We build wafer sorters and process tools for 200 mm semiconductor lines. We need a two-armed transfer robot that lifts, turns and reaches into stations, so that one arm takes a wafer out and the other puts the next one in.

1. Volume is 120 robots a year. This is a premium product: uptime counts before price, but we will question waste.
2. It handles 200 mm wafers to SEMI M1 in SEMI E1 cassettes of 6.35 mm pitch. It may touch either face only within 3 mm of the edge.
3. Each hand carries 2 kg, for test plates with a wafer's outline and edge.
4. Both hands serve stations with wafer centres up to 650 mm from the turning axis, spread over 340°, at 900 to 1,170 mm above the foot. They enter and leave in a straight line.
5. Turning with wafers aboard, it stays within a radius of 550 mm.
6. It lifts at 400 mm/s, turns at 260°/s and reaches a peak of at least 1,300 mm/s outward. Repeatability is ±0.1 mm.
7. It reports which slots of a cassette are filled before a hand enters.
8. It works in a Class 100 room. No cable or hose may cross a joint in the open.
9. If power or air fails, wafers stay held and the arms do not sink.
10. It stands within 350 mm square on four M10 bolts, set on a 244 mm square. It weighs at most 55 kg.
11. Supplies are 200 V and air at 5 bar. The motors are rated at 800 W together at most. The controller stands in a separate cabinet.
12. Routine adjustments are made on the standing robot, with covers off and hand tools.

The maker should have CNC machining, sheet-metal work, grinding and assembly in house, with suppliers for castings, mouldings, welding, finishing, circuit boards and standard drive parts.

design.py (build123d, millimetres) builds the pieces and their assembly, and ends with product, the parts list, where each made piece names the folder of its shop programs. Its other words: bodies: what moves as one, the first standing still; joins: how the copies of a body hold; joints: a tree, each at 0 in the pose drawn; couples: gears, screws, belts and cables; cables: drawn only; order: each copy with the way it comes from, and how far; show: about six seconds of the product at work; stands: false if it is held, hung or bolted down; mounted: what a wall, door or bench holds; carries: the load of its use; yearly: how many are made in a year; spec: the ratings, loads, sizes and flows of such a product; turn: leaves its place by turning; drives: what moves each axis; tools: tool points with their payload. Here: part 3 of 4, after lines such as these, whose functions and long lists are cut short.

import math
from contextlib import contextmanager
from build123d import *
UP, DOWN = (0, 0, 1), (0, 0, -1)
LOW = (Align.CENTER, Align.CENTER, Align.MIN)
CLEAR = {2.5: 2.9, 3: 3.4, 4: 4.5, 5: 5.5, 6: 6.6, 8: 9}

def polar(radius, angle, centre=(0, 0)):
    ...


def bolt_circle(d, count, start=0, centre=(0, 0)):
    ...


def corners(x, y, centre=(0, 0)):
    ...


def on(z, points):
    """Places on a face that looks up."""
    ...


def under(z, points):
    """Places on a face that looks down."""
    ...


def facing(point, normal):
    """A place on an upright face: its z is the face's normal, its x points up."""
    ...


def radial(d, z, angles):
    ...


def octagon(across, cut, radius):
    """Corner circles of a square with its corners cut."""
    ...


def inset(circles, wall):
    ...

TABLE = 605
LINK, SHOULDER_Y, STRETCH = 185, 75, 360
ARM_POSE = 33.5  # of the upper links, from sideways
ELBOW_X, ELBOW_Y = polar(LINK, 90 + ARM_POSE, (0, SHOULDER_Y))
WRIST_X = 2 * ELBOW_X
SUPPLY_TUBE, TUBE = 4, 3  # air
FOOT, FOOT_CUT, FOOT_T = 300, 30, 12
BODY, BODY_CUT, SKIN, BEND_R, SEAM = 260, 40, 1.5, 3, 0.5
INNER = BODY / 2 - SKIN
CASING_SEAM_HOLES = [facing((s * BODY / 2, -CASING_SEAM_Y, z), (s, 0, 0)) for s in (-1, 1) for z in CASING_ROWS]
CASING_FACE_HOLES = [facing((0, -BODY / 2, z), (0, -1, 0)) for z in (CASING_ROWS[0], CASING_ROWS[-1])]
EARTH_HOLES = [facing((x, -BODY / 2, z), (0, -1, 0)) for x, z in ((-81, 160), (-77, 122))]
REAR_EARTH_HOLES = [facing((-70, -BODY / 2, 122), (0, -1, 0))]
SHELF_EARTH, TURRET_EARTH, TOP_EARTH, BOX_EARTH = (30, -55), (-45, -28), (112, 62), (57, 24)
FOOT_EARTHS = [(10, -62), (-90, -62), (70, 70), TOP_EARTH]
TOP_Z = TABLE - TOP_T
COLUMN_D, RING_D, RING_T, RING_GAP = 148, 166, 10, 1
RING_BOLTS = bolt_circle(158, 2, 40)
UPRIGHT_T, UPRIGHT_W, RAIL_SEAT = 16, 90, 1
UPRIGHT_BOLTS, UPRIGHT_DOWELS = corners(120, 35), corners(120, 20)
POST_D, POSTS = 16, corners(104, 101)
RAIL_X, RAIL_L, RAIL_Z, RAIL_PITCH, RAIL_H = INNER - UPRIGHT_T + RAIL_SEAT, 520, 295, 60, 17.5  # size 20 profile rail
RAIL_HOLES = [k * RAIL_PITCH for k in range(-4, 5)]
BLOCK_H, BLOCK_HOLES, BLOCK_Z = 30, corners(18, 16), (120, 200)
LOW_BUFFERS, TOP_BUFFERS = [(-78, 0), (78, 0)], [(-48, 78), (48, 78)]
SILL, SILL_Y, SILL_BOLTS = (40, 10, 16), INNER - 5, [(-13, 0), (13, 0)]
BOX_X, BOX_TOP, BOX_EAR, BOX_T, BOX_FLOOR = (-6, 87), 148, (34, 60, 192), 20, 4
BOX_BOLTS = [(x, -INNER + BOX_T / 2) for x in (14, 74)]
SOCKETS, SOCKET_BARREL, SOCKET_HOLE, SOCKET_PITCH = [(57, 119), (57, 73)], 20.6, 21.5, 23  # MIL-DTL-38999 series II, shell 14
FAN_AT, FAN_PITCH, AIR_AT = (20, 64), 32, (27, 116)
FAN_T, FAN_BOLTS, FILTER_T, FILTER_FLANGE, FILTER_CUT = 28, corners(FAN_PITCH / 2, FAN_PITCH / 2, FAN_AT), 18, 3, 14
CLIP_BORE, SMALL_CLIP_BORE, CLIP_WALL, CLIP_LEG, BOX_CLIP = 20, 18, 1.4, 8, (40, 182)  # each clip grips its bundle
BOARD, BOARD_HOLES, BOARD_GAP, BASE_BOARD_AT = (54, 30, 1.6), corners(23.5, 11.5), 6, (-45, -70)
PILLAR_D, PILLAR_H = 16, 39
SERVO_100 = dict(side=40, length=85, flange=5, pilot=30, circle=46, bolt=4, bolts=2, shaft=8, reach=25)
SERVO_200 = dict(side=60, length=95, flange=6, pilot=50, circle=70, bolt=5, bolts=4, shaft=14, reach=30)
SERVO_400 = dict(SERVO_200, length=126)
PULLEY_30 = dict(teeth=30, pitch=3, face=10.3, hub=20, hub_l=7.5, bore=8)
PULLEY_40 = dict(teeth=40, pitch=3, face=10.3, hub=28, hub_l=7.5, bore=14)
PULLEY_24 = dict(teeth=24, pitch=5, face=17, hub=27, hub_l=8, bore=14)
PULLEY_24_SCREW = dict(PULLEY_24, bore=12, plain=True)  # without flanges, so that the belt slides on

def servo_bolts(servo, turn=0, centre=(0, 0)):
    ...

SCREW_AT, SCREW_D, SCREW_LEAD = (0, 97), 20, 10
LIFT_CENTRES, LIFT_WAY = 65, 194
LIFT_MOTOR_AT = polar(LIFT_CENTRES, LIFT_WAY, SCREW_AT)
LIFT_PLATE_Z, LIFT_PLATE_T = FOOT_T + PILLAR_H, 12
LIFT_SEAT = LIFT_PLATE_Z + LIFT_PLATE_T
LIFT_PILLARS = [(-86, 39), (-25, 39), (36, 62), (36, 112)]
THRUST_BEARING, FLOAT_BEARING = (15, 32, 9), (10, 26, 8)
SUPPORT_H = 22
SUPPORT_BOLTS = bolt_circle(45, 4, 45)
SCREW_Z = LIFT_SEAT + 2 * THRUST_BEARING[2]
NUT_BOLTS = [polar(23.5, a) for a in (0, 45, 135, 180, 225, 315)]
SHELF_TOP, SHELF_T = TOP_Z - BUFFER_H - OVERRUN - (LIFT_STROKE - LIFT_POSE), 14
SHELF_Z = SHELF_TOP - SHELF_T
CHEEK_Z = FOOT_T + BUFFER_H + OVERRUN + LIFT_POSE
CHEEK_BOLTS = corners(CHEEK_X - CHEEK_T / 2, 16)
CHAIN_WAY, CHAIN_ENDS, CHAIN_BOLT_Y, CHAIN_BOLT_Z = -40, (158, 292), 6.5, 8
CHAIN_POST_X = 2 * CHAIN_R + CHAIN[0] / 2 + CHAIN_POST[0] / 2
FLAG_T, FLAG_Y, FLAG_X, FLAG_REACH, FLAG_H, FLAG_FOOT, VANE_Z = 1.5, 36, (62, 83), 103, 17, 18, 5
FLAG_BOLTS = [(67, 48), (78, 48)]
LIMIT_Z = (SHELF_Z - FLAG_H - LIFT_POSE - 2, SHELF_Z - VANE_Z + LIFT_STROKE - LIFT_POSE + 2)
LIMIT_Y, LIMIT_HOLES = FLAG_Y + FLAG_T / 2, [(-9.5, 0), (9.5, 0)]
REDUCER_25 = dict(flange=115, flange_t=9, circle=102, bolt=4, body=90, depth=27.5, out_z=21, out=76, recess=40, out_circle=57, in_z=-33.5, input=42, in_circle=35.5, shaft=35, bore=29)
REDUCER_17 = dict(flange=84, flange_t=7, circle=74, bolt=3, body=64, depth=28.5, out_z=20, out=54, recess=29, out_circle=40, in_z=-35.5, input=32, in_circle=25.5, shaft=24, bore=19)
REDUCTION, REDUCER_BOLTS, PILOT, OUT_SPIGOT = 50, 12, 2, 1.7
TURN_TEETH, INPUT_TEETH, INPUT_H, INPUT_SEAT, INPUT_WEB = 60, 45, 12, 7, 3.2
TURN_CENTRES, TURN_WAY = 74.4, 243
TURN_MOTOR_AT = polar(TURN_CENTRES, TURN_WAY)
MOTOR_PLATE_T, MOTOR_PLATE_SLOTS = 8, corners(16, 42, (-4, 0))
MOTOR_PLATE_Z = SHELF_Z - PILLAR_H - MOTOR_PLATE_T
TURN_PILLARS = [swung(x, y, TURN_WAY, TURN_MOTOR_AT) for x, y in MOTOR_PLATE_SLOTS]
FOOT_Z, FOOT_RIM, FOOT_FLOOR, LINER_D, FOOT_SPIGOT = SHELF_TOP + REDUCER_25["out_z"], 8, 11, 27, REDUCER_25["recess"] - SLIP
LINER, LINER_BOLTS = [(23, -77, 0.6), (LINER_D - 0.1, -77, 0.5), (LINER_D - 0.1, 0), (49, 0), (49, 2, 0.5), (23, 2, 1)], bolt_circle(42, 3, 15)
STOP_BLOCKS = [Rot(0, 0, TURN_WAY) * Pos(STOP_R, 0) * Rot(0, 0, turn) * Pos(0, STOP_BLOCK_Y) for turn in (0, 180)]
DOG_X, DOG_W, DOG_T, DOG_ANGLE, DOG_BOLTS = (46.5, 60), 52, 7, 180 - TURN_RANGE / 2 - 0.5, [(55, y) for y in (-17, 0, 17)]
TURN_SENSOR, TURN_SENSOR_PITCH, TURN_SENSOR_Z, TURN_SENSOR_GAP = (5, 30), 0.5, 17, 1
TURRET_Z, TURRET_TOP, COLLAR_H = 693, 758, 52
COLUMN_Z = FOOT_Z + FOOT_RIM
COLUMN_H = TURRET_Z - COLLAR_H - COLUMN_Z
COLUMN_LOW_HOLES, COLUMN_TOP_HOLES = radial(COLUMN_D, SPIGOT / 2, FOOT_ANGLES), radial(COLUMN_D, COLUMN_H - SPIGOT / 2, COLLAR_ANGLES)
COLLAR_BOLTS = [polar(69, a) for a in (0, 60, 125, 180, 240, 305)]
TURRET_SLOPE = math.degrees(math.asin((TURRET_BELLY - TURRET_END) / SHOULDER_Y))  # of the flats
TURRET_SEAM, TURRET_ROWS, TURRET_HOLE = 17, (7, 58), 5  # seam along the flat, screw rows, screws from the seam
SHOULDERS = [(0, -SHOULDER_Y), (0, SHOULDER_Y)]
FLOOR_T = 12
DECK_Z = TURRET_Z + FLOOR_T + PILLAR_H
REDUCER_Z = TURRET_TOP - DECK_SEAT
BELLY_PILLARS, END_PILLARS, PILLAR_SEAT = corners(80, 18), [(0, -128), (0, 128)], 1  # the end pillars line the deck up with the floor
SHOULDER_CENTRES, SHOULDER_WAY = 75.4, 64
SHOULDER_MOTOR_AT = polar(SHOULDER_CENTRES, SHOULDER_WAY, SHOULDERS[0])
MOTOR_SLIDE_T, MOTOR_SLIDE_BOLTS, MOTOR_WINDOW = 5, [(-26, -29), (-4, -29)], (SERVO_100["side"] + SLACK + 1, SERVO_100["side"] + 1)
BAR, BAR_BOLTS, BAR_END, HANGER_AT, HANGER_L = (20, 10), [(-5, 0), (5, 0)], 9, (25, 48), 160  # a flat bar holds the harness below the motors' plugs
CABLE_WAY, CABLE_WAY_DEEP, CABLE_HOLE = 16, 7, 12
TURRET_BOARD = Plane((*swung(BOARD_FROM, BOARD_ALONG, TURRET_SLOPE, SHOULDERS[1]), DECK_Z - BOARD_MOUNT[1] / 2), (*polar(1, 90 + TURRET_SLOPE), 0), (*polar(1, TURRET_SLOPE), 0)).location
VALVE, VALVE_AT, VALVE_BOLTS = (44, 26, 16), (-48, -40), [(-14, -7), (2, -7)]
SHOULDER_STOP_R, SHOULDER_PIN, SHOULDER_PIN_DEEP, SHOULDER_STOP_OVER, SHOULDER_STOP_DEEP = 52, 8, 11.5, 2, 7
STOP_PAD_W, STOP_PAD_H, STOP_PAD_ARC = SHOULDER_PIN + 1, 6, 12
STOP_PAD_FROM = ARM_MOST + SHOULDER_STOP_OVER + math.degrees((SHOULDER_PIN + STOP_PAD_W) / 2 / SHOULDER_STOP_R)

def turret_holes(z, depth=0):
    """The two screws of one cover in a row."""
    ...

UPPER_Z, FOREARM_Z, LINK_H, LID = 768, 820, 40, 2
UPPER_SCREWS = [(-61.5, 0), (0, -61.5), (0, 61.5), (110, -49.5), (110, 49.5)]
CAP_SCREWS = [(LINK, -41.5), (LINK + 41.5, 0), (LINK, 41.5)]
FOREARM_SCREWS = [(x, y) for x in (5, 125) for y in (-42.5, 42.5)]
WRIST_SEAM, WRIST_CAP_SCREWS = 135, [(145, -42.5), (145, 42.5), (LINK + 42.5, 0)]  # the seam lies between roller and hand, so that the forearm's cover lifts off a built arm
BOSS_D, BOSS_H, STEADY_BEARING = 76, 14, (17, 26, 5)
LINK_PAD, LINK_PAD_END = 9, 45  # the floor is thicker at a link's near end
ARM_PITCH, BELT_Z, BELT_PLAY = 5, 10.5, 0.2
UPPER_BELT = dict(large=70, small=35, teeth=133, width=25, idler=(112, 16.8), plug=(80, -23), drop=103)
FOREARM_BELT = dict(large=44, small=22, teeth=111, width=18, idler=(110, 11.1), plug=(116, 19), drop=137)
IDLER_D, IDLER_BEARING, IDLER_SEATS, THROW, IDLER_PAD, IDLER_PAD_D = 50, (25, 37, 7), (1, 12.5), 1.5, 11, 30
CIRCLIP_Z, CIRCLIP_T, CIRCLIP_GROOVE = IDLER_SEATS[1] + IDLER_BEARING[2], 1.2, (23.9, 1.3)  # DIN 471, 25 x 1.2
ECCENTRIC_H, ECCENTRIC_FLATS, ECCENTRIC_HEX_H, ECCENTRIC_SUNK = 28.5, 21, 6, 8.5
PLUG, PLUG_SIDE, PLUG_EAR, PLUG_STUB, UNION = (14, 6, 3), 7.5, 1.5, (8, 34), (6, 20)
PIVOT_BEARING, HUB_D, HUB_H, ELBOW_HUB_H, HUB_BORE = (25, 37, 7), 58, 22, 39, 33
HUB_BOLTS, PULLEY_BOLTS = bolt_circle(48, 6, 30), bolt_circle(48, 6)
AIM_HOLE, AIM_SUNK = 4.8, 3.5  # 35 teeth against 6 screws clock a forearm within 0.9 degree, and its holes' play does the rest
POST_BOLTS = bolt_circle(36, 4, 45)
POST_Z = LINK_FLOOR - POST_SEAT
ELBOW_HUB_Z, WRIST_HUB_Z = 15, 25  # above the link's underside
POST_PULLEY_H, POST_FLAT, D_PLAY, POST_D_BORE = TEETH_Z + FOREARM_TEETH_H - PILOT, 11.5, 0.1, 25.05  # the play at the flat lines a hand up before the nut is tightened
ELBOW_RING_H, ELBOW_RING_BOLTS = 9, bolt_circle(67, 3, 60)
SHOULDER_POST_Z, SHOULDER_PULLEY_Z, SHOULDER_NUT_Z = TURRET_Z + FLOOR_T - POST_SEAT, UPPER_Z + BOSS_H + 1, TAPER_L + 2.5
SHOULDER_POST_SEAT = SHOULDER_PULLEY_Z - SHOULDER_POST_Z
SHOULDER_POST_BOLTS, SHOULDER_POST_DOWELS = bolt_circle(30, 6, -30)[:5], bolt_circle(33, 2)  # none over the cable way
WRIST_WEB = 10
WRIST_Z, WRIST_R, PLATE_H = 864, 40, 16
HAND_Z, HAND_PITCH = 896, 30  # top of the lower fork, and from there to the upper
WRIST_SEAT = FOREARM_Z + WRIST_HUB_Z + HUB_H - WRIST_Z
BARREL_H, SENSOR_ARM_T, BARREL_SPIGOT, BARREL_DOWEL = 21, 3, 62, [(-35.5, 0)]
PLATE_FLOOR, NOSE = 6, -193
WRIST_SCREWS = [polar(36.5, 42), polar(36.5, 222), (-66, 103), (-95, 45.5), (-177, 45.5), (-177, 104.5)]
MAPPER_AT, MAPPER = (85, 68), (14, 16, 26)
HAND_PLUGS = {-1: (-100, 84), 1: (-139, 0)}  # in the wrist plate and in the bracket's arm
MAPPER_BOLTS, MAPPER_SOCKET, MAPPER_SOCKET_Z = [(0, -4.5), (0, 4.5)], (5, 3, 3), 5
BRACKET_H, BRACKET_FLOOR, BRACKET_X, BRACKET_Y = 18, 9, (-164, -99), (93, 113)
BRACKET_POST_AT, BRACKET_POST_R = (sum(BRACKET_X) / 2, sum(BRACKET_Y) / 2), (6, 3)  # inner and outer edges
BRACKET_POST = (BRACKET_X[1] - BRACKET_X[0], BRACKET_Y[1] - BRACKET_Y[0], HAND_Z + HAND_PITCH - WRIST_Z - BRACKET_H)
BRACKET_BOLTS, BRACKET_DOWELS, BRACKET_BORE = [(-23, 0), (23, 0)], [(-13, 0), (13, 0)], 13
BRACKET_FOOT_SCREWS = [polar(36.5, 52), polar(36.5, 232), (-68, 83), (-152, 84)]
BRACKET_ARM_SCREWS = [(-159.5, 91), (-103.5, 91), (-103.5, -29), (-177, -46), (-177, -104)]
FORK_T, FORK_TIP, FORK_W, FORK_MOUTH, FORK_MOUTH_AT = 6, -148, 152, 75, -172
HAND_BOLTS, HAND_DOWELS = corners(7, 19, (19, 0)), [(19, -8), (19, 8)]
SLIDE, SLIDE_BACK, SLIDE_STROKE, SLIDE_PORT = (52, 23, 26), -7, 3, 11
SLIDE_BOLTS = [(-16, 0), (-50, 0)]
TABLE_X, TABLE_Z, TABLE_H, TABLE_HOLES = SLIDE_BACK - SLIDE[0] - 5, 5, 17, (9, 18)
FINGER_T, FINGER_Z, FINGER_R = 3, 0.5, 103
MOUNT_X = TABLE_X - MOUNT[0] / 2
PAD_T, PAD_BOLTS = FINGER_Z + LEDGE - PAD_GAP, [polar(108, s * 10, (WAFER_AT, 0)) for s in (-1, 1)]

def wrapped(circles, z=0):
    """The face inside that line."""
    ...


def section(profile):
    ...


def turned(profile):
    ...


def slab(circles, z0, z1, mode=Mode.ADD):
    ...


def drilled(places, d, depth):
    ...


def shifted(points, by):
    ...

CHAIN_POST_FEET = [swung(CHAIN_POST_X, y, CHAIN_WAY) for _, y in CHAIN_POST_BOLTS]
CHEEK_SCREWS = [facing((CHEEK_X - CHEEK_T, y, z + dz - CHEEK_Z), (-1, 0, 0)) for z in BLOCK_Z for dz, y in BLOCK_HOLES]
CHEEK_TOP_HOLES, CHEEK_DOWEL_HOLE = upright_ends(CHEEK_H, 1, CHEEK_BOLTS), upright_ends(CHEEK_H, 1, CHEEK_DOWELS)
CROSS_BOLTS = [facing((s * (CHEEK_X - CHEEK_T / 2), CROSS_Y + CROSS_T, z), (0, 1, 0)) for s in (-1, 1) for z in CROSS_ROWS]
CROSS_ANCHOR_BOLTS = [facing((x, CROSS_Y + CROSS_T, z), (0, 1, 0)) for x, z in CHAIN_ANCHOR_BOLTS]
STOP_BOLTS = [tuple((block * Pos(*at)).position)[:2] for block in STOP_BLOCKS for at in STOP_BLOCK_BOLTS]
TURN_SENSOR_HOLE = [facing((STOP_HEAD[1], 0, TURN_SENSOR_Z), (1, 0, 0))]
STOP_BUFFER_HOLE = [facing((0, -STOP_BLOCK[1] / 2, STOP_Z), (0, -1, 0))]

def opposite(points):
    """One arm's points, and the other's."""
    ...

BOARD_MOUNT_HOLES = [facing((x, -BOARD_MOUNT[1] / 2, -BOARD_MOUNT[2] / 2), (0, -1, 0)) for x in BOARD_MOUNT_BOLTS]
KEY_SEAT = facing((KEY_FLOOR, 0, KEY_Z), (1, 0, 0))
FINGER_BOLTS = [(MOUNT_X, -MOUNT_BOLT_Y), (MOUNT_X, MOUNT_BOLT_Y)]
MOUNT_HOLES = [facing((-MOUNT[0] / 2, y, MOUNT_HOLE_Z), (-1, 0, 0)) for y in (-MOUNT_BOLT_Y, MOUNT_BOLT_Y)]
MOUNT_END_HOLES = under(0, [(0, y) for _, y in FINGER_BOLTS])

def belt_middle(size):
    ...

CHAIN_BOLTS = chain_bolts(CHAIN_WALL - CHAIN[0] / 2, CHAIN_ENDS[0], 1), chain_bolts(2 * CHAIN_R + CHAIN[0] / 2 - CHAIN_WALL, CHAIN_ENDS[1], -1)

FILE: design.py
def make_filter():
    with BuildPart() as cartridge:
        with BuildSketch():
            RectangleRounded(40, 40, 3)
        extrude(amount=FILTER_FLANGE)
        slab(octagon(40, FILTER_CUT, 2), 0, FILTER_T)
        slab(inset(octagon(40, FILTER_CUT, 2), 1), 0, FILTER_T, Mode.SUBTRACT)
        with BuildSketch():
            with GridLocations(4, 1, 9, 1):
                Rectangle(0.6, 40)
            add(wrapped(octagon(40, FILTER_CUT, 2)), mode=Mode.INTERSECT)
        extrude(amount=FILTER_T)
        drilled(on(FILTER_FLANGE, corners(FAN_PITCH / 2, FAN_PITCH / 2)), CLEAR[3], FILTER_FLANGE)
    return cartridge.part


def push_in(tube, thread, tail, across, height):
    with BuildPart() as fitting:
        revolve(section([(0, -tail), (thread, -tail), (thread, 0), (across - 1, 0), (across - 1, height - 2), (across - 2, height - 2), (across - 2, height), (0, height)]), Axis.Z)
        with BuildSketch():
            RegularPolygon(across / 2, 6, major_radius=False)
        extrude(amount=4)
        drilled(on(height, [(0, 0)]), tube, height - 4)
        drilled(on(height, [(0, 0)]), tube - 1, height + tail)
    return fitting.part


def cable_clip(bore):
    rise, reach = bore / 2 + CLIP_WALL, bore / 2 + CLIP_LEG
    with BuildPart() as clip:
        with BuildSketch(Plane.YZ):
            with Locations((reach, rise)):
                Circle(rise)
            with Locations((-6, 0)):
                Rectangle(reach + 6, 3, align=Align.MIN)
            with Locations((reach, rise)):
                Circle(bore / 2, mode=Mode.SUBTRACT)
        extrude(amount=6, both=True)
        drilled(on(3, [(0, 0)]), CLEAR[5], 3)
    return clip.part


def ear():
    """It carries a connector or union beside the screw."""
    slab([(0, 0, 3), (0, PLUG_SIDE, 3)], -PLUG_EAR, 0)
    drilled(on(0, [(0, 0)]), CLEAR[3], PLUG_EAR)


def make_lead_connector():
    with BuildPart() as connector:
        ear()
        with Locations((0, PLUG_SIDE)):
            Box(*PLUG)
            with Locations((PLUG[0] / 4, 0, PLUG[2] / 2)):  # where plug and socket part
                Box(0.4, PLUG[1], 0.6, mode=Mode.SUBTRACT)
    return connector.part


def make_tube_union():
    with BuildPart() as union:
        ear()
        with Locations(Pos(0, PLUG_SIDE) * Rot(0, 90, 0)):
            Cylinder(UNION[0] / 2, UNION[1])
            Cylinder(TUBE / 2, UNION[1], mode=Mode.SUBTRACT)
    return union.part


def make_grommet():
    web, lip, bore = FLOOR_T - CABLE_WAY_DEEP - PILOT, 2, 8
    with BuildPart() as grommet:
        with Locations((0, 0, lip / 2), (0, 0, -web - lip / 2)):
            Cylinder(8, lip)
        fillet(grommet.edges(), 0.4 * lip)
        with Locations((0, 0, -web / 2)):
            Cylinder(CABLE_HOLE / 2, web)
        drilled(on(lip, [(0, 0)]), bore, web + 2 * lip)
        fillet(grommet.edges().filter_by(GeomType.CIRCLE).filter_by(lambda e: abs(e.radius - bore / 2) < 0.01), 0.2 * lip)
    return grommet.part


LUG_END, LUG_T, WASHER_T = (-15, 0, 1.8), 0.75, 0.4


def make_earth_lug():
    with BuildPart() as lug:
        slab([(0, 0, 2.85), (-6, 0, 1.4)], 0, LUG_T)
        with Locations(Pos(*LUG_END) * Rot(0, 90, 0)):
            Cylinder(2.15, 10, align=LOW)
        drilled(on(LUG_T, [(0, 0)]), 3.2, LUG_T)
    return lug.part


def washer(bore, outside, thickness):
    return turned([(bore, 0), (outside, 0), (outside, thickness), (bore, thickness)])


VALVE_OUTLETS, VALVE_INLET = [(18, -2), (18, 7)], (-8, 7)


def make_valve_block():
    with BuildPart() as block:
        Box(*VALVE, align=LOW)
        with Locations((-6, 0, 0)):  # between the two valves
            Box(32, 0.6, 6, align=LOW, mode=Mode.SUBTRACT)
        drilled(on(VALVE[2], VALVE_BOLTS), CLEAR[3], VALVE[2])
        drilled(under(0, VALVE_OUTLETS), TUBE, 7)
        drilled(under(0, [VALVE_INLET]), SUPPLY_TUBE, 7)
    return block.part


# The gripper's piston lies along its body and lifts the jaw by a lever; the switches read the piston, one open and one on a wafer.
SWITCH_GROOVES, SWITCH_L = (8, 18), 14
SWITCHES = [(x, s * (SLIDE[1] / 2 - 1), SWITCH_GROOVES[0]) for x, s in ((-33, -1), (-35.5, 1))]
SLIDE_THREADS = under(0, SLIDE_BOLTS) + on(SLIDE[2], SLIDE_BOLTS)
SLIDE_INLET = facing((SLIDE_BACK, 0, SLIDE_PORT), (1, 0, 0))


def make_air_slide():
    with BuildPart() as body:
        with Locations((SLIDE_BACK, 0, 0)):
            Box(*SLIDE, align=(Align.MAX, Align.CENTER, Align.MIN))
        with Locations(*[(SLIDE_BACK, s * (SLIDE[1] / 2 - 1.5), z) for s in (-1, 1) for z in SWITCH_GROOVES]):
            Box(SLIDE[0] - 6, 3, 4, align=(Align.MAX, Align.CENTER, Align.CENTER), mode=Mode.SUBTRACT)
        with Locations((SLIDE_BACK - SLIDE[0], 0, 0)):  # guide rail
            Box(5, 7, SLIDE[2], align=LOW)
        drilled(SLIDE_THREADS, 3, 4.5)
        drilled([SLIDE_INLET], 5, 5)
        drilled(on(SLIDE[2], [(SLIDE_BACK - SLIDE[0] / 2, 0)]), 5, 2)
    return body.part


def make_slide_table():
    with BuildPart() as table:
        with Locations((TABLE_X, 0, TABLE_Z)):
            Box(4.9, SLIDE[1], TABLE_H, align=(Align.MIN, Align.CENTER, Align.MIN))
        with Locations((SLIDE_BACK - SLIDE[0], 0, 0)):
            Box(5.1, 7.1, SLIDE[2], align=LOW, mode=Mode.SUBTRACT)
        drilled([facing((TABLE_X, y, z), (-1, 0, 0)) for _, y in FINGER_BOLTS for z in TABLE_HOLES], 3, 4.9)
    return table.part


def make_position_switch():
    with BuildPart() as switch:
        Box(SWITCH_L, 4, 4)
    return switch.part


def make_mapping_sensor():
    with BuildPart() as sensor:
        slab(octagon(MAPPER[0], 2, 0.5), 0, MAPPER[2] - 3)
        slab(octagon(MAPPER[1], 3, 0.5), MAPPER[2] - 3, MAPPER[2])
        drilled([facing((MAPPER[0] / 2, 0, z), (1, 0, 0)) for z in (11, 18)], 5, 1)  # the lenses look along the stroke, so the arm draws back to carry them to a cassette
        with Locations((0, -MAPPER[0] / 2, MAPPER_SOCKET_Z)):
            Box(*MAPPER_SOCKET, align=(Align.CENTER, Align.MAX, Align.CENTER))
        drilled(under(0, MAPPER_BOLTS), 3, 6)
    return sensor.part


# ================================================================ putting it together
PLACES, BODIES, JOINS, STANDARD = {}, {"frame": []}, [], {}
ORDER = []
BENCH = [ORDER]
FLIP, HALF_TURN = Rot(180, 0, 0), Rot(0, 0, 180)
HEADS = {4017: "Hex bolt", 4762: "Cap screw", 7380: "Button screw", 10642: "Countersunk screw", 4026: "Set screw"}
NUTS = {3: (5.5, 2.4), 5: (8, 4.7)}


def copy(body, name, place):
    PLACES.setdefault(name, []).append(place)
    label = f"{name}-{len(PLACES[name])}"
    BODIES.setdefault(body, []).append(label)
    return label


def put(labels, way=UP, travel=120):
    BENCH[-1].append({"put": labels, "from": [round(v, 4) for v in way], "travel": travel})
    return labels


def fit(body, name, *places, way=UP, travel=120, pressed_in=None):
    labels = put([copy(body, name, place) for place in places], way, travel)
    JOINS.extend([label, pressed_in, "press"] for label in labels if pressed_in)
    return labels[0]


def bought_unit(*parts, way=UP, travel=120):
    """The parts of a bought unit, each as (body, name, place)."""
    return put([copy(*part) for part in parts], way, travel)


def along_axes(body, name, places, travel, pressed_in=None):
    ways = {}
    for place in places:
        ways.setdefault(tuple(round(v, 4) + 0 for v in place.z_axis.direction), []).append(place)
    for way, alike in ways.items():
        fit(body, name, *alike, way=way, travel=travel, pressed_in=pressed_in)


def screws(body, standard, size, length, places, frame=Location()):
    name = f"{HEADS[standard]} M{size}x{length}"
    STANDARD[name] = f"ISO{standard} M{size}x{length}"
    along_axes(body, name, [frame * p for p in places], length + 6)


def nuts(body, size, places, frame=Location()):
    STANDARD[f"Nut M{size}"] = f"ISO4032 M{size}"
    along_axes(body, f"Nut M{size}", [frame * p for p in places], 12)


def dowels(body, d, length, places, pressed_in, frame=Location()):
    STANDARD[f"Dowel {d}x{length}"] = f"ISO2338 {d}x{length}"
    along_axes(body, f"Dowel {d}x{length}", [frame * p for p in places], length + 6, pressed_in)


@contextmanager
def aside(name, way=UP, travel=200):
    """What is built on the bench and then fitted as one."""
    BENCH.append([])
    yield
    steps = BENCH.pop()
    BENCH[-1].append({"group": name, "steps": steps})
    put([f"@{name}"], way, travel)


def by_way_of(*moves):
    """The last step's way, in straight moves from its place outward."""
    BENCH[-1][-1] = {"put": BENCH[-1][-1]["put"], "path": [list(move) for move in moves]}


def looped(body, name, place):
    label = copy(body, name, place)
    BENCH[-1].append({"put": [label], "in_place": "wound"})
    return label


def bearing(name, inner, outer, place, way=UP):
    return bought_unit((inner, f"{name} inner ring", place), (outer, f"{name} outer ring", place), way=way)


def servo(body, rotor, watts, place, shaft_turn=0, way=DOWN):
    return bought_unit((body, f"Servo {watts} W", place), (rotor, f"Servo {watts} W rotor", place * Rot(0, 0, shaft_turn)), way=way)


def pulley(body, name, size, place, way=None):
    label = fit(body, name, place, way=way or place.z_axis.direction, travel=40)
    length, z = 8 if size["hub"] > 22 else 6, size["hub_l"] / 2
    screws(body, 4026, 4, length, radial(size["bore"] - 1 + 2 * length, z, [0]) + radial(size["bore"] + 2 * length, z, [90]), place)
    return label


def board(body, place):
    along_axes(body, "Standoff", [place * p for p in on(0, BOARD_HOLES)], 20)
    fit(body, "Junction board", place * Pos(0, 0, BOARD_GAP), way=place.z_axis.direction, travel=30)
    screws(body, 7380, 3, 6, on(BOARD_GAP + BOARD[2], BOARD_HOLES), place)


def cover(body, name, frame, z, holes, sealed=False):
    if sealed:
        with aside(f"{body} seal"):
            label = fit(body, name, frame * Pos(0, 0, z))
            JOINS.append([fit(body, "Seal ring", frame * Pos(LINK, 0, z), way=DOWN), label, "glue"])
    else:
        fit(body, name, frame * Pos(0, 0, z))
    screws(body, 10642, 2.5, 8, on(z + LID, holes), frame)


def couplings(body, place, second):
    """A lead's connector, and turned over on the same screw a second one or a tube's union."""
    fit(body, "Lead connector", place, travel=30)
    fit(body, second, place * FLIP, travel=30)
    screws(body, 7380, 3, 8, on(PLUG_EAR, [(0, 0)]), place)


def clip(body, place, name="Cable clip"):
    fit(body, name, place, way=place.z_axis.direction, travel=30)
    screws(body, 4762, 5, 12, on(3, [(0, 0)]), place)


def earth(body, place, stud=False):
    """A lug on a toothed washer, which bites through the anodising; held by its own screw, or by a nut on a stud."""
    along_axes(body, "Lock washer", [place], 12)
    along_axes(body, "Earth lug", [place * Pos(0, 0, WASHER_T)], 12)
    top = [place * Pos(0, 0, WASHER_T + LUG_T)]
    if stud:
        nuts(body, 3, top)
    else:
        screws(body, 7380, 3, 6, top)


DRIVES, COUPLES = {}, []


def belted(follows, drive, ratio, driven, driver, belt_copy):
    COUPLES.append({"follows": follows, "drive": drive, "ratio": ratio, "between": [driven, driver], "belt": belt_copy})


def geared(follows, drive, ratio, fast, slow):
    COUPLES.append({"follows": follows, "drive": drive, "ratio": ratio, "between": [fast, slow], "unit": True})


BOX = Plane(origin=(0, BOX_T - INNER, 0), x_dir=(1, 0, 0), z_dir=(0, -1, 0)).location
BASE_BOARD = Pos(*BASE_BOARD_AT, FOOT_T)
LIFT_MOTOR = Pos(*LIFT_MOTOR_AT, LIFT_SEAT) * HALF_TURN * FLIP
LIFT_PULLEY_Z = LIFT_PLATE_Z - 1
SCREW = Pos(*SCREW_AT, SCREW_Z) * Rot(0, 0, LIFT_WAY)
LIMITS = [facing((INNER - UPRIGHT_T, LIMIT_Y, z), (-1, 0, 0)) for z in LIMIT_Z]
BOX_CLIP_AT = BOX * Pos(*BOX_CLIP) * Rot(0, 0, -90) * FLIP * HALF_TURN
CHAIN_AT = Rot(0, 0, CHAIN_WAY)
HANGER = Pos(*HANGER_AT, TURRET_Z + PILOT) * FLIP
TURRET_CLIP_AT = facing((HANGER_AT[0], HANGER_AT[1] - BAR[1] / 2, TURRET_Z + PILOT - HANGER_L + BAR_END), (0, -1, 0))
TURN_MOTOR = Pos(*TURN_MOTOR_AT, MOTOR_PLATE_Z) * Rot(0, 0, TURN_WAY)
TURN_PLUGS = TURN_MOTOR * Rot(0, 0, -90)
STOP_RING_AT = Pos(0, 0, SHELF_TOP) * Rot(0, 0, TURN_WAY)
TURN_SENSOR_AT = STOP_RING_AT * facing((COLUMN_D / 2 + TURN_SENSOR_GAP, 0, TURN_SENSOR_Z), (1, 0, 0))
SIDES = {"A": -1, "B": 1}
FOOT_LUGS = [p * Rot(0, 0, turn) for p, turn in zip(on(FOOT_T, FOOT_EARTHS), (90, 90, -90, -90))]
SHELF_LUG, TURRET_LUG = Pos(*SHELF_EARTH, SHELF_Z) * FLIP * HALF_TURN, Pos(*TURRET_EARTH, TURRET_Z + PILOT) * FLIP * Rot(0, 0, -120)
TOP_LUG, BOX_LUG = Pos(*TOP_EARTH, TOP_Z) * FLIP * Rot(0, 0, 90), BOX * Pos(*BOX_EARTH) * FLIP * Rot(0, 0, 90)


def build_lift_drive():
    plate = Pos(0, 0, LIFT_PLATE_Z)
    with aside("lift drive"):
        fit("frame", "Lift plate", plate)
        with aside("ball screw"):
            shaft, nut = bought_unit(("lift screw", "Ball screw", SCREW), ("carriage", "Ball nut", Pos(*SCREW_AT, SHELF_Z)))
            fit("frame", "Screw support", Pos(*SCREW_AT, LIFT_SEAT), way=DOWN)
            for k in (1, 0):
                bearing("Thrust bearing", "lift screw", "frame", Pos(*SCREW_AT, LIFT_SEAT + k * THRUST_BEARING[2]), DOWN)
            fit("lift screw", "Lock nut M15", Pos(*SCREW_AT, LIFT_SEAT) * FLIP, way=DOWN)
        screws("frame", 4762, 4, 30, on(LIFT_SEAT + SUPPORT_H, shifted(SUPPORT_BOLTS, SCREW_AT)))
        DRIVES["lift"] = servo("frame", "lift rotor", 400, LIFT_MOTOR, 180 - LIFT_WAY, UP)
        bolts = servo_bolts(SERVO_400, 0, LIFT_MOTOR_AT)
        screws("frame", 4762, 5, 25, on(LIFT_SEAT + SERVO_400["flange"], bolts))
        nuts("frame", 5, under(LIFT_PLATE_Z, bolts))
        driven = pulley("lift screw", "Screw pulley", PULLEY_24_SCREW, Pos(*SCREW_AT, LIFT_PULLEY_Z) * Rot(0, 0, LIFT_WAY) * FLIP)
        driver = pulley("lift rotor", "Lift motor pulley", PULLEY_24, Pos(*LIFT_MOTOR_AT, LIFT_PULLEY_Z) * Rot(0, 0, LIFT_WAY) * FLIP)
        band = looped("frame", "Lift belt", Pos(*SCREW_AT, LIFT_PULLEY_Z - belt_middle(PULLEY_24)) * Rot(0, 0, LIFT_WAY))
        fit("frame", "Pillar", *on(FOOT_T, LIFT_PILLARS), way=DOWN)
        screws("frame", 4762, 6, 25, on(LIFT_SEAT, LIFT_PILLARS))
    by_way_of((0, 0, 20), (0, 200, 0))
    screws("frame", 10642, 6, 25, under(0, LIFT_PILLARS))
    geared("lift screw", "lift", -360 / SCREW_LEAD, shaft, nut)
    belted("lift rotor", "lift screw", 1, driver, driven, band)


def build_connector_box():
    with aside("connector box"):
        fit("frame", "Connector box", BOX)
        for kind, place in zip(("Signal", "Power"), on(BOX_FLOOR, SOCKETS)):
            bought_unit(("frame", f"{kind} socket shell", BOX * place), ("frame", f"{kind} socket insert", BOX * place), way=(0, -1, 0), travel=40)
        screws("frame", 7380, 3, 6, on(BOX_FLOOR + 2.5, [p for at in SOCKETS for p in corners(SOCKET_PITCH / 2, SOCKET_PITCH / 2, at)]), BOX)
        fit("frame", "Fan", BOX * Pos(*FAN_AT, -FAN_T), way=(0, 1, 0), travel=30)
        screws("frame", 4762, 3, 40, on(BOX_FLOOR, FAN_BOLTS), BOX)
        fit("frame", "Filter", BOX * Pos(*FAN_AT, -FAN_T) * FLIP, way=(0, 1, 0), travel=30)
        nuts("frame", 3, under(-FAN_T - FILTER_FLANGE, FAN_BOLTS), BOX)
        earth("frame", BOX_LUG)
        fit("frame", "Air inlet", BOX * Pos(*AIR_AT, BOX_FLOOR), way=(0, -1, 0), travel=40)
        clip("frame", BOX_CLIP_AT)
    screws("frame", 10642, 6, 25, under(0, BOX_BOLTS))


def build_side(side):
    turn = Rot(0, 0, 90 - 90 * side)
    with aside("right side" if side > 0 else "left side"):
        fit("frame", "Upright", turn * Pos(0, 0, FOOT_T))
        rail, blocks = turn * facing((RAIL_X, 0, RAIL_Z), (-1, 0, 0)), [turn * facing((RAIL_X, 0, z), (-1, 0, 0)) for z in BLOCK_Z]
        _, *blocks = bought_unit(("frame", "Rail", rail), *[("carriage", "Rail block", block) for block in blocks], way=(-side, 0, 0))
        screws("frame", 4762, 5, 20, on(RAIL_H - 8.5, [(x, 0) for x in RAIL_HOLES[4:]]), rail)
        screws("frame", 4762, 5, 20, on(RAIL_H - 8.5, [(x, 0) for x in RAIL_HOLES[:4]]), rail)
        BENCH[-1][-1]["aside"] = {block: [0, 0, 200] for block in blocks}
        cheek = turn * Pos(0, 0, CHEEK_Z)
        if side > 0:
            with aside("right cheek", way=(-1, 0, 0)):
                label = fit("carriage", "Cheek", cheek)
                dowels("carriage", 5, 16, [p * Pos(0, 0, -8) for p in CHEEK_DOWEL_HOLE], label, cheek)
        else:
            fit("carriage", "Cheek", cheek, way=(1, 0, 0))
        screws("carriage", 4762, 5, 12, [p * Pos(0, 0, -5) for p in CHEEK_SCREWS], cheek)
        if side > 0:
            fit("frame", "Limit sensor", *LIMITS, way=(-1, 0, 0), travel=40)
            screws("frame", 7380, 3, 8, [sensor * p for sensor in LIMITS for p in on(3, LIMIT_HOLES)])


def build_chain():
    with aside("cross plate", way=(0, 1, 0)):
        fit("carriage", "Cross plate", Location())
        fit("carriage", "Chain anchor", Location(), way=(0, -1, 0))
        screws("carriage", 4762, 5, 20, CROSS_ANCHOR_BOLTS)
    screws("carriage", 4762, 6, 25, CROSS_BOLTS)
    fit("frame", "Chain post", CHAIN_AT * Pos(CHAIN_POST_X, 0, FOOT_T))
    screws("frame", 10642, 6, 25, under(0, CHAIN_POST_FEET))
    bought_unit(("frame", "Energy chain", CHAIN_AT), ("carriage", "Energy chain end", CHAIN_AT), travel=300)
    for body, bolts in zip(("carriage", "frame"), CHAIN_BOLTS):
        screws(body, 10642, 4, 12, bolts, CHAIN_AT)


def build_turn_stop():
    with aside("stop ring"):
        fit("carriage", "Stop ring", STOP_RING_AT)
        along_axes("carriage", "Turn sensor", [TURN_SENSOR_AT], 40)
        along_axes("carriage", "Sensor nut", [STOP_RING_AT * TURN_SENSOR_HOLE[0]], 20)
    for k, block in enumerate(STOP_BLOCKS):
        with aside(f"stop buffer {k + 1}"):
            fit("carriage", "Buffer block", Pos(0, 0, SHELF_TOP) * block)
            along_axes("carriage", "Stop buffer", [Pos(0, 0, SHELF_TOP) * block * STOP_BUFFER_HOLE[0]], 20)
    screws("carriage", 4762, 6, 25, under(SHELF_Z, STOP_BOLTS))


def build_shelf():
    unit_25, seat_at = REDUCER_25, Pos(0, 0, SHELF_TOP)
    with aside("shelf", travel=420):
        fit("carriage", "Shelf", Pos(0, 0, SHELF_Z))
        wheel = Rot(0, 0, TURN_WAY)
        _, output, shaft = bought_unit(("carriage", "Turn reducer", seat_at), ("turret", "Turn reducer output", seat_at), ("turn input", "Turn reducer input", seat_at * wheel))
        screws("carriage", 4762, 4, 20, on(SHELF_TOP + unit_25["flange_t"], bolt_circle(unit_25["circle"], REDUCER_BOLTS)))
        low = Pos(0, 0, SHELF_TOP + unit_25["in_z"] - INPUT_SEAT) * wheel
        driven = fit("turn input", "Turn pulley", low, way=DOWN)
        screws("turn input", 4762, 3, 8, under(INPUT_WEB, bolt_circle(unit_25["in_circle"], 6)), low)
        earth("carriage", SHELF_LUG)
        fit("carriage", "Limit flag", Pos(0, 0, SHELF_Z), way=DOWN)
        screws("carriage", 7380, 3, 8, under(SHELF_Z - FLAG_T, FLAG_BOLTS))
        fit("carriage", "Pillar", *on(SHELF_Z - PILLAR_H, TURN_PILLARS), way=DOWN)
        screws("carriage", 4762, 6, 20, on(SHELF_TOP - 7, TURN_PILLARS))
        build_turn_stop()
        belt_z = low.position.Z + INPUT_H / 2
        with aside("turn motor", way=DOWN):
            fit("carriage", "Motor plate", TURN_MOTOR)
            DRIVES["turn"] = servo("carriage", "turn rotor", 200, TURN_PLUGS, 90)
            screws("carriage", 4762, 5, 14, under(-SERVO_200["flange"], servo_bolts(SERVO_200)), TURN_MOTOR)
            driver = pulley("turn rotor", "Turn motor pulley", PULLEY_40, Pos(*TURN_MOTOR_AT, belt_z - belt_middle(PULLEY_40)) * wheel)
        band = looped("carriage", "Turn belt", Pos(0, 0, belt_z) * wheel)
        screws("carriage", 4762, 6, 20, under(0, MOTOR_PLATE_SLOTS), TURN_MOTOR)
    screws("carriage", 4762, 6, 16, on(SHELF_TOP - 7, CHEEK_BOLTS))
    screws("carriage", 4762, 6, 20, under(SHELF_Z - 10, shifted(NUT_BOLTS, SCREW_AT)))
    by_way_of((0, 0, -70), (0, 80, 0))
    geared("turn input", "turn", -REDUCTION, shaft, output)
    belted("turn rotor", "turn input", TURN_TEETH / PULLEY_40["teeth"], driver, driven, band)


def build_column():
    with aside("column foot"):
        fit("turret", "Column foot", Pos(0, 0, FOOT_Z))
        dog = Pos(0, 0, FOOT_Z) * Rot(0, 0, TURN_WAY + 180)
        fit("turret", "Stop dog", dog, way=DOWN)
        screws("turret", 10642, 6, 16, under(-DOG_T, DOG_BOLTS), dog)
        fit("turret", "Cable liner", Pos(0, 0, FOOT_Z + FOOT_FLOOR))
        screws("turret", 7380, 3, 8, on(FOOT_Z + FOOT_FLOOR + 2, LINER_BOLTS))
    screws("turret", 4762, 4, 16, on(FOOT_Z + FOOT_FLOOR, bolt_circle(REDUCER_25["out_circle"], REDUCER_BOLTS)))
    fit("turret", "Column", Pos(0, 0, COLUMN_Z))
    screws("turret", 10642, 4, 10, COLUMN_LOW_HOLES, Pos(0, 0, COLUMN_Z))


def build_base():
    foot = fit("frame", "Foot plate", Location())
    dowels("frame", 5, 16, on(FOOT_T - 8, UPRIGHT_DOWELS), foot)
    fit("frame", "Buffer", *on(FOOT_T, LOW_BUFFERS))
    board("frame", BASE_BOARD)
    for place in FOOT_LUGS:
        earth("frame", place)
    sill = Pos(0, SILL_Y, FOOT_T)
    fit("frame", "Sill block", sill)
    screws("frame", 4762, 4, 25, on(SILL[2], SILL_BOLTS), sill)
    build_connector_box()
    for side in (1, -1):
        build_side(side)
    screws("frame", 10642, 8, 25, under(0, UPRIGHT_BOLTS))
    build_chain()
    build_lift_drive()
    build_shelf()
    build_column()
    fit("frame", "Corner post", *on(FOOT_T, POSTS))
    screws("frame", 10642, 8, 25, under(0, POSTS))
    with aside("top"):
        plate = fit("frame", "Top plate", Pos(0, 0, TOP_Z))
        fit("frame", "Column ring", Pos(0, 0, TABLE - RING_T))
        screws("frame", 10642, 2.5, 16, on(TABLE, RING_BOLTS))
        _, outer = bearing("Float bearing", "lift screw", "frame", Pos(*SCREW_AT, TOP_Z), DOWN)
        JOINS.append([outer, plate, "press"])
        fit("frame", "Buffer", *under(TOP_Z, TOP_BUFFERS), way=DOWN)
        earth("frame", TOP_LUG)
    screws("frame", 4762, 8, 25, on(TABLE - 9, UPRIGHT_BOLTS + POSTS))


def about_axis(side):
    """The half turn that takes arm A's drive to arm B's."""
    return Rot(0, 0, 90 + 90 * side)


SHOULDER_MOTOR = Pos(*SHOULDER_MOTOR_AT, TURRET_Z + FLOOR_T) * Rot(0, 0, SHOULDER_WAY)
SHOULDER_INPUT = Pos(*SHOULDERS[0], REDUCER_Z + REDUCER_17["in_z"] - INPUT_SEAT) * Rot(0, 0, SHOULDER_WAY + 180)
SHOULDER_BELT_Z = SHOULDER_INPUT.position.Z + INPUT_H / 2
VALVE_PLACE = Pos(*VALVE_AT, DECK_Z - VALVE[2])


def shoulder_post_at(side):
    return about_axis(side) * Pos(*SHOULDERS[0], SHOULDER_POST_Z) * HALF_TURN

def build_turret_floor():
    top, drivers = TURRET_Z + FLOOR_T, {}
    floor = fit("turret", "Turret floor", Pos(0, 0, TURRET_Z))
    dowels("turret", 5, 12, on(SHOULDER_POST_Z - 6, opposite(shifted(SHOULDER_POST_DOWELS, SHOULDERS[1]))), floor)
    fit("turret", "Grommet", Pos(0, 0, top - CABLE_WAY_DEEP), way=DOWN)
    fit("turret", "Clip hanger", HANGER, way=DOWN)
    screws("turret", 4762, 4, 16, on(top - 4.5, shifted(BAR_BOLTS, HANGER_AT)))
    clip("turret", TURRET_CLIP_AT, "Small cable clip")
    earth("turret", TURRET_LUG)
    for arm, side in SIDES.items():
        half, rotor = about_axis(side), f"rotor {arm}"
        motor_at, post = half * SHOULDER_MOTOR, shoulder_post_at(side)
        fit("turret", "Motor slide", motor_at)
        screws("turret", 4017, 5, 12, on(MOTOR_SLIDE_T, MOTOR_SLIDE_BOLTS), motor_at)
        DRIVES[f"shoulder {arm}"] = servo("turret", rotor, 100, motor_at * HALF_TURN, 180)
        screws("turret", 4762, 4, 10, under(-SERVO_100["flange"], servo_bolts(SERVO_100)), motor_at)
        drivers[arm] = pulley(rotor, "Shoulder motor pulley", PULLEY_30, motor_at * Pos(0, 0, SHOULDER_BELT_Z + belt_middle(PULLEY_30) - top) * FLIP, UP)
        fit("turret", "Shoulder post", post)
        screws("turret", 10642, 4, 12, on(6, SHOULDER_POST_BOLTS), post)
    fit("turret", "Pillar", *on(top, BELLY_PILLARS))
    screws("turret", 10642, 6, 25, under(TURRET_Z, BELLY_PILLARS))
    fit("turret", "Collar", Pos(0, 0, COLUMN_Z + COLUMN_H), way=DOWN, travel=200)
    screws("turret", 4762, 5, 16, on(top - 5, COLLAR_BOLTS))
    return drivers


def build_turret_deck(drivers, bands):
    unit_17 = REDUCER_17
    deck = fit("turret", "Turret deck", Pos(0, 0, DECK_Z))
    for arm, side in SIDES.items():
        seat_at, low = Pos(0, side * SHOULDER_Y, REDUCER_Z), about_axis(side) * SHOULDER_INPUT
        _, output, shaft = bought_unit(("turret", "Shoulder reducer", seat_at), (f"upper link {arm}", "Shoulder reducer output", seat_at * Rot(0, 0, side * (90 + ARM_POSE))),
                                       (f"input {arm}", "Shoulder reducer input", low * Pos(0, 0, INPUT_SEAT - unit_17["in_z"])))
        screws("turret", 4762, 3, 16, on(unit_17["flange_t"], bolt_circle(unit_17["circle"], REDUCER_BOLTS)), seat_at)
        driven = fit(f"input {arm}", "Input pulley", low, way=DOWN)
        screws(f"input {arm}", 4762, 3, 8, under(INPUT_WEB, bolt_circle(unit_17["in_circle"], 6)), low)
        geared(f"input {arm}", f"shoulder {arm}", -REDUCTION, shaft, output)
        belted(f"rotor {arm}", f"input {arm}", INPUT_TEETH / PULLEY_30["teeth"], drivers[arm], driven, bands[arm])
    with aside("turret board", way=DOWN):
        fit("turret", "Board mount", TURRET_BOARD)
        board("turret", TURRET_BOARD)
    screws("turret", 4762, 3, 40, BOARD_MOUNT_HOLES, TURRET_BOARD)
    fit("turret", "Valve block", VALVE_PLACE, way=DOWN)
    screws("turret", 4762, 3, 20, under(0, VALVE_BOLTS), VALVE_PLACE)
    # The end pillars stay on the deck, under the shoulder rings; their lower screws free it.
    fit("turret", "End pillar", *on(TURRET_Z + FLOOR_T - PILLAR_SEAT, END_PILLARS), way=DOWN)
    screws("turret", 10642, 6, 25, on(TURRET_TOP, END_PILLARS))
    return deck


def build_turret():
    # The turret is built on the bench. Its belts are set from the side, then or later, with the covers off.
    with aside("turret"):
        drivers = build_turret_floor()
        bands = {arm: looped("turret", "Shoulder belt", about_axis(side) * Pos(*SHOULDERS[0], SHOULDER_BELT_Z) * Rot(0, 0, SHOULDER_WAY)) for arm, side in SIDES.items()}
        with aside("turret deck"):
            deck = build_turret_deck(drivers, bands)
        screws("turret", 10642, 6, 25, on(TURRET_TOP, BELLY_PILLARS) + under(TURRET_Z, END_PILLARS))
    screws("turret", 10642, 4, 10, COLUMN_TOP_HOLES, Pos(0, 0, COLUMN_Z))
    for side in SIDES.values():
        ring = Pos(0, side * SHOULDER_Y, TURRET_TOP) * Rot(0, 0, -side * 90)
        fit("turret", "Shoulder ring", ring, pressed_in=deck)
        fit("turret", "Shoulder stop pin", ring * Pos(SHOULDER_STOP_R, 0, -SHOULDER_PIN_DEEP), pressed_in=deck)
    for turn in (Location(), HALF_TURN):
        skin = turn * Pos(0, 0, TURRET_Z)
        fit("turret", "Turret cover", skin, way=(turn * Pos(*polar(1, 90 - TURRET_SLOPE))).position)
        screws("turret", 7380, 3, 6, [p for z in TURRET_ROWS for p in turret_holes(z)], skin)


def arm_frames(side):
    """Upper link, forearm and wrist, each with its origin on its near pivot's axis."""
    return (Pos(0, side * SHOULDER_Y, UPPER_Z) * Rot(0, 0, side * (90 + ARM_POSE)),
            Pos(ELBOW_X, side * ELBOW_Y, FOREARM_Z) * Rot(0, 0, side * (270 - ARM_POSE)),
            Pos(WRIST_X, side * SHOULDER_Y, WRIST_Z))


def pivot(fixed, moving, name, spacer, hub, height):
    """A hub on two angular contact bearings."""
    label = fit(moving, name, hub)
    _, outer = bearing("Pivot bearing", fixed, moving, hub, DOWN)
    JOINS.append([outer, label, "press"])
    fit(fixed, spacer, hub * Pos(0, 0, PIVOT_BEARING[2]))
    _, outer = bearing("Pivot bearing", fixed, moving, hub * Pos(0, 0, height - PIVOT_BEARING[2]))
    JOINS.append([outer, label, "press"])
    return label


IDLERS = {}


def idler(link, frame, size):
    at, roller = frame * Pos(*size["idler"], IDLER_PAD), f"{link} idler"
    with aside(roller):
        label = fit(roller, "Idler roller", at)
        _, lower = bearing("Idler bearing", link, roller, at * Pos(0, 0, IDLER_SEATS[0]), DOWN)
        fit(link, "Idler spacer", at * Pos(0, 0, IDLER_SEATS[0] + IDLER_BEARING[2]))
        _, upper = bearing("Idler bearing", link, roller, at * Pos(0, 0, IDLER_SEATS[1]))
        eccentric = fit(link, "Eccentric", at, way=DOWN)
        JOINS.extend([[lower, label, "press"], [upper, label, "press"], [fit(link, "Circlip", at * Pos(0, 0, CIRCLIP_Z), travel=20), eccentric, "snap"]])
    screws(link, 4762, 8, 30, on(ECCENTRIC_H - ECCENTRIC_SUNK, [(THROW, 0)]), at)
    IDLERS[link] = at.position


def link_couplings(frame, size, lead_side):
    return frame * Pos(*size["plug"], PLUG_STUB[1] + PLUG_EAR) * Rot(0, 0, 90 - 90 * lead_side)


def build_arm(arm, side):
    upper, fore, wrist = arm_frames(side)
    link, forearm, hand = f"upper link {arm}", f"forearm {arm}", f"hand {arm}"
    with aside(link):
        label = fit(link, "Upper link", upper)
        for turn in (180 + STOP_PAD_FROM, 180 - STOP_PAD_FROM - STOP_PAD_ARC):
            JOINS.append([fit(link, "Stop pad", upper * Pos(0, 0, SHOULDER_STOP_DEEP - STOP_PAD_H) * Rot(0, 0, turn), way=DOWN), label, "glue"])
        fit(link, "Elbow post", upper * Pos(LINK, 0, POST_Z))
        screws(link, 10642, 4, 12, under(0, shifted(POST_BOLTS, (LINK, 0))), upper)
        couplings(link, link_couplings(upper, UPPER_BELT, -side), "Tube union")
    screws(link, 4762, 3, 8, on(BOSS_H - 3.5, bolt_circle(REDUCER_17["out_circle"], REDUCER_BOLTS)), upper)
    _, outer = bearing("Steady bearing", "turret", link, upper * Pos(0, 0, BOSS_H - STEADY_BEARING[2]))
    JOINS.append([outer, label, "press"])
    post = shoulder_post_at(side)
    along_axes("turret", "Key", [post * KEY_SEAT], 10)
    sun = post * Pos(0, 0, SHOULDER_POST_SEAT)
    driver = fit("turret", "Shoulder pulley", sun, pressed_in=f"Shoulder post-{1 + (side > 0)}")
    fit("turret", "Lock nut M15", sun * Pos(0, 0, SHOULDER_NUT_Z))
    idler(link, upper, UPPER_BELT)
    band = fit(link, "Arm belt", upper * Pos(0, 0, BELT_Z + UPPER_BELT["width"] / 2))
    with aside(f"elbow {arm}"):
        driven = pivot(link, forearm, "Elbow pulley", "Elbow spacer", fore * Pos(0, 0, PILOT - ELBOW_HUB_H), ELBOW_HUB_H)
    # The driving pulley stands still while its link turns round it, so the elbow turns against the shoulder, and the wrist against the elbow.
    belted(f"elbow {arm}", f"shoulder {arm}", -UPPER_BELT["large"] / UPPER_BELT["small"], driven, driver, band)
    cover(link, "Elbow cap", upper, LINK_H, CAP_SCREWS, sealed=True)
    with aside(forearm):
        fit(forearm, "Forearm", fore)
        fit(forearm, "Elbow ring", fore * Pos(0, 0, -ELBOW_RING_H), way=DOWN)
        screws(forearm, 4762, 3, 10, on(LINK_PAD - AIM_SUNK, ELBOW_RING_BOLTS), fore)
        fit(forearm, "Wrist post", fore * Pos(LINK, 0, POST_Z))
        screws(forearm, 10642, 4, 12, under(0, shifted(POST_BOLTS, (LINK, 0))), fore)
        couplings(forearm, link_couplings(fore, FOREARM_BELT, side), "Tube union")
    screws(forearm, 4762, 4, 12, on(LINK_PAD - AIM_SUNK, HUB_BOLTS), fore)
    sun = upper * Pos(LINK, 0, ELBOW_HUB_Z + ELBOW_HUB_H)
    driver = fit(link, "Post pulley", sun)
    hub = wrist * Pos(0, 0, WRIST_SEAT - HUB_H)
    with aside(f"wrist {arm}"):
        pivot(forearm, hand, "Pivot hub", "Bearing spacer", hub, HUB_H)
        driven = fit(hand, "Wrist pulley", hub, way=DOWN)
        screws(hand, 10642, 4, 16, under(-WRIST_WEB, PULLEY_BOLTS), hub)
    fit(forearm, "Lock nut M25", hub * Pos(0, 0, HUB_H))
    back = fore * Pos(LINK, 0, 0) * HALF_TURN
    idler(forearm, back, FOREARM_BELT)
    band = fit(forearm, "Forearm belt" if side > 0 else "Other forearm belt", back * Pos(0, 0, BELT_Z + FOREARM_BELT["width"] / 2))
    fit(link, "Lock nut M25", sun * Pos(0, 0, POST_PULLEY_H))
    belted(f"wrist {arm}", f"elbow {arm}", -FOREARM_BELT["small"] / FOREARM_BELT["large"], driven, driver, band)
    cover(forearm, "Wrist cap", fore, LINK_H, WRIST_CAP_SCREWS, sealed=True)


def close_links(arm, side):
    """Last, once the hand is aimed and the belts are set; the upper link's cover slides in under the forearm."""
    upper, fore, _ = arm_frames(side)
    cover(f"forearm {arm}", "Forearm cover", fore, LINK_H, FOREARM_SCREWS)
    fit(f"upper link {arm}", "Upper link cover", upper * Pos(0, 0, LINK_H))
    by_way_of((0, 0, 3), [round(v, 2) for v in upper.x_axis.direction * -60], (150, 0, 0))
    screws(f"upper link {arm}", 10642, 2.5, 8, on(LINK_H + LID, UPPER_SCREWS), upper)


def hand_frames(side):
    """A fork's top face, and its gripper's underside. The lower gripper hangs under its fork, the same way up as the upper one stands."""
    fork = Pos(WRIST_X + NOSE, 0, HAND_Z + (HAND_PITCH if side > 0 else 0))
    return fork, fork if side > 0 else fork * Pos(0, 0, -FORK_T - SLIDE[2])


def build_hand(arm, side):
    hand, finger = f"hand {arm}", f"finger {arm}"
    fork, slide = hand_frames(side)
    with aside(hand):
        label = fit(hand, "Fork", fork)
        dowels(hand, 3, 10, on(-5, HAND_DOWELS), label, fork)
        parts = bought_unit((hand, "Air slide", slide), (finger, "Slide table", slide), *[(hand, "Position switch", slide * Pos(*at)) for at in SWITCHES], way=(0, 0, side))
        DRIVES[f"grip {arm}"] = parts[:2]
        screws(hand, 7380, 3, 10, under(-FORK_T, SLIDE_BOLTS) if side > 0 else on(0, SLIDE_BOLTS), fork)
        blade = fork * Pos(0, 0, FINGER_Z)
        mount = blade * (Pos(MOUNT_X, 0, FINGER_T) if side > 0 else Pos(MOUNT_X, 0, 0) * FLIP)
        with aside(finger):
            fit(finger, "Finger", blade)
            fit(finger, "Finger pad", blade * Pos(0, 0, -PAD_T), way=DOWN)
            screws(finger, 10642, 2.5, 6, under(-PAD_T, PAD_BOLTS), blade)
            fit(finger, "Finger mount", mount, way=(0, 0, side))
            screws(finger, 7380, 3, 8, [p * Pos(0, 0, FINGER_T) for p in MOUNT_END_HOLES], mount)
        if side > 0:  # the upper finger slides in under the table
            by_way_of((-2, 0, 0), (0, 0, 60))
        screws(finger, 4762, 3, 12, MOUNT_HOLES, mount)
    by_way_of((0, 0, -5.5), (-120, 0, 0))
    screws(hand, 7380, 4, 12, under(-FORK_T, HAND_BOLTS), fork)
    fit(hand, "Tube fitting", slide * SLIDE_INLET)
    by_way_of((8, 0, 0), (0, 0, 40 * side))


WRIST_A, WRIST_B = arm_frames(-1)[2], arm_frames(1)[2]
SENSOR_ARM_AT = WRIST_A * Pos(0, 0, BARREL_H)
WRIST_PLATE_AT = Pos(WRIST_X, -SHOULDER_Y, HAND_Z)
BRACKET_ARM_AT = Pos(WRIST_X, SHOULDER_Y, HAND_Z + HAND_PITCH)
HAND_COUPLINGS = {-1: WRIST_PLATE_AT * Pos(*HAND_PLUGS[-1], PLATE_FLOOR + PLUG_EAR) * HALF_TURN, 1: BRACKET_ARM_AT * Pos(*HAND_PLUGS[1], PLATE_FLOOR + PLUG_EAR) * Rot(0, 0, -90)}


def build_lower_wrist():
    barrel = fit("hand A", "Wrist barrel", WRIST_A)
    dowels("hand A", 3, 12, on(BARREL_H - 5, BARREL_DOWEL), barrel, WRIST_A)
    with aside("mapping sensor"):
        fit("hand A", "Sensor arm", SENSOR_ARM_AT)
        fit("hand A", "Mapping sensor", SENSOR_ARM_AT * Pos(*MAPPER_AT, SENSOR_ARM_T))
        screws("hand A", 7380, 3, 8, under(0, shifted(MAPPER_BOLTS, MAPPER_AT)), SENSOR_ARM_AT)
    fit("hand A", "Wrist plate", WRIST_PLATE_AT)
    screws("hand A", 4762, 4, 45, on(PLATE_FLOOR, HUB_BOLTS), WRIST_PLATE_AT)
    couplings("hand A", HAND_COUPLINGS[-1], "Lead connector")
    build_hand("A", -1)
    cover("hand A", "Wrist plate cover", WRIST_PLATE_AT, PLATE_H, WRIST_SCREWS)


def build_bracket():
    post = WRIST_B * Pos(*BRACKET_POST_AT, BRACKET_H)
    with aside("bracket"):
        label = fit("hand B", "Bracket post", post)
        dowels("hand B", 3, 10, on(BRACKET_POST[2] - 6, BRACKET_DOWELS) + under(6, BRACKET_DOWELS), label, post)
        fit("hand B", "Bracket foot", WRIST_B, way=DOWN)
        screws("hand B", 4762, 5, 20, under(6 - BRACKET_H, BRACKET_BOLTS), post)
    screws("hand B", 4762, 4, 16, on(BRACKET_FLOOR, HUB_BOLTS), WRIST_B)
    cover("hand B", "Bracket foot cover", WRIST_B, BRACKET_H, BRACKET_FOOT_SCREWS)
    with aside("bracket arm"):
        fit("hand B", "Bracket arm", BRACKET_ARM_AT)
        couplings("hand B", HAND_COUPLINGS[1], "Lead connector")
        build_hand("B", 1)
    screws("hand B", 4762, 5, 20, on(BRACKET_POST[2] + PLATE_H - 6, BRACKET_BOLTS), post)
    cover("hand B", "Bracket arm cover", BRACKET_ARM_AT, PLATE_H, BRACKET_ARM_SCREWS)


CASINGS = (("Front casing", Location(), EARTH_HOLES), ("Rear casing", HALF_TURN, REAR_EARTH_HOLES))


def earth_studs(turn, holes):
    return [turn * p * Pos(0, 0, -SKIN) * FLIP for p in holes]


def build_casing():
    for (name, turn, holes), side in zip(CASINGS, (-1, 1)):
        with aside(name.lower(), way=(0, side, 0)):
            fit("frame", name, turn)
            screws("frame", 7380, 3, 8, holes, turn)
            for stud in earth_studs(turn, holes):
                earth("frame", stud, True)
    screws("frame", 7380, 3, 6, [turn * p for turn in (Location(), HALF_TURN) for p in CASING_SEAM_HOLES + CASING_FACE_HOLES])


build_base()
build_turret()
for arm_name, arm_side in SIDES.items():
    build_arm(arm_name, arm_side)
build_lower_wrist()
build_bracket()
for arm_name, arm_side in SIDES.items():
    close_links(arm_name, arm_side)
build_casing()


# ================================================================ cables and tubes
POWER, SIGNAL, ARM_LEAD, THIN, FINE = 6, 5, 3, 2, 1.6  # cables of several cores, for energy chains and for twisting
EARTH, CORE = 2.5, 0.7  # single wires
ARCH_AT, ARCH_Z, BRANCH_Z = (44, -110), CHAIN_ENDS[1] + 32, CHAIN_ENDS[0] + 19
COIL = [(*polar(45, 16 + 60 * k), 345 + 24 * k) for k in range(7)]  # takes up the turn's twist, and lets the turret be lifted off with the harness plugged in
# Each strand's place in the box's clip (radius, angle), in the chain (outward, sideways) and in the turret's clip (angle)
STRANDS = {"turn power": ((7, 62), (5, -9)), "power A": ((7, 9), (5, -3), 240), "power B": ((7, -44), (5, 3), 180), "air": ((8, -87), (5, 8.5), 130),
           "turn encoder": ((7.5, 109), (-5.5, -9)), "encoder A": ((7.5, 150), (-5.5, -3), -50), "encoder B": ((7.5, -168), (-5.5, 3), 5), "board": ((7.5, -126), (-5.5, 9), 58),
           "shelf earth": ((2, 90), (-0.5, -11)), "turn sensor": ((2, 0), (-0.5, -6)), "turret earth": ((2, -110), (-0.5, 6), 97)}


def at(body, frame, *points):
    return [(body, (frame * Pos(*point)).position) for point in points]


def fixed(*points):
    return at("frame", Location(), *points)


def beside(way, offset):
    """The same way, kept so far to its side; offset holds on its first straight."""
    offset, out = Vector(offset), []
    heads = [(b[1] - a[1]).normalized() for a, b in zip(way, way[1:])]
    for (body, point, *radius), before, after in zip(way, heads[:1] + heads, heads + heads[-1:]):
        offset -= before * (offset.dot(before + after) / before.dot(before + after))
        out.append((body, point + offset, *radius))
    return out


def cable(d, way, finish="black rubber"):
    """Runs from corner to corner, and rounds each at a little over three diameters."""
    heads = [(b[1] - a[1]).normalized() for a, b in zip(way, way[1:])]
    through = [(way[0][0], way[0][1], heads[0])]
    for (body, point, *radius), before, after in zip(way[1:], heads, heads[1:]):
        reach = (radius[0] if radius else 3.1 * d) * math.tan(math.radians(before.get_angle(after)) / 2)
        through += [(body, point - before * reach, before), (body, point + after * reach, after)] if reach > 0.1 else [(body, point, after)]
    through.append((way[-1][0], way[-1][1], heads[-1]))
    return {"d": d, "finish": finish, "through": [[body, [round(v, 2) for v in point], [round(v, 3) for v in head]] for body, point, head in through]}


def from_socket(socket, pin, reach, z, aside=0):
    """Out of a connector's back, and then up or down to z."""
    x, height = polar(5, pin, SOCKETS[socket])
    tail = BOX_T - INNER - BOX_FLOOR + 14
    return fixed((x, tail, height), (x, tail + reach, height), (x + aside, tail + reach, z))
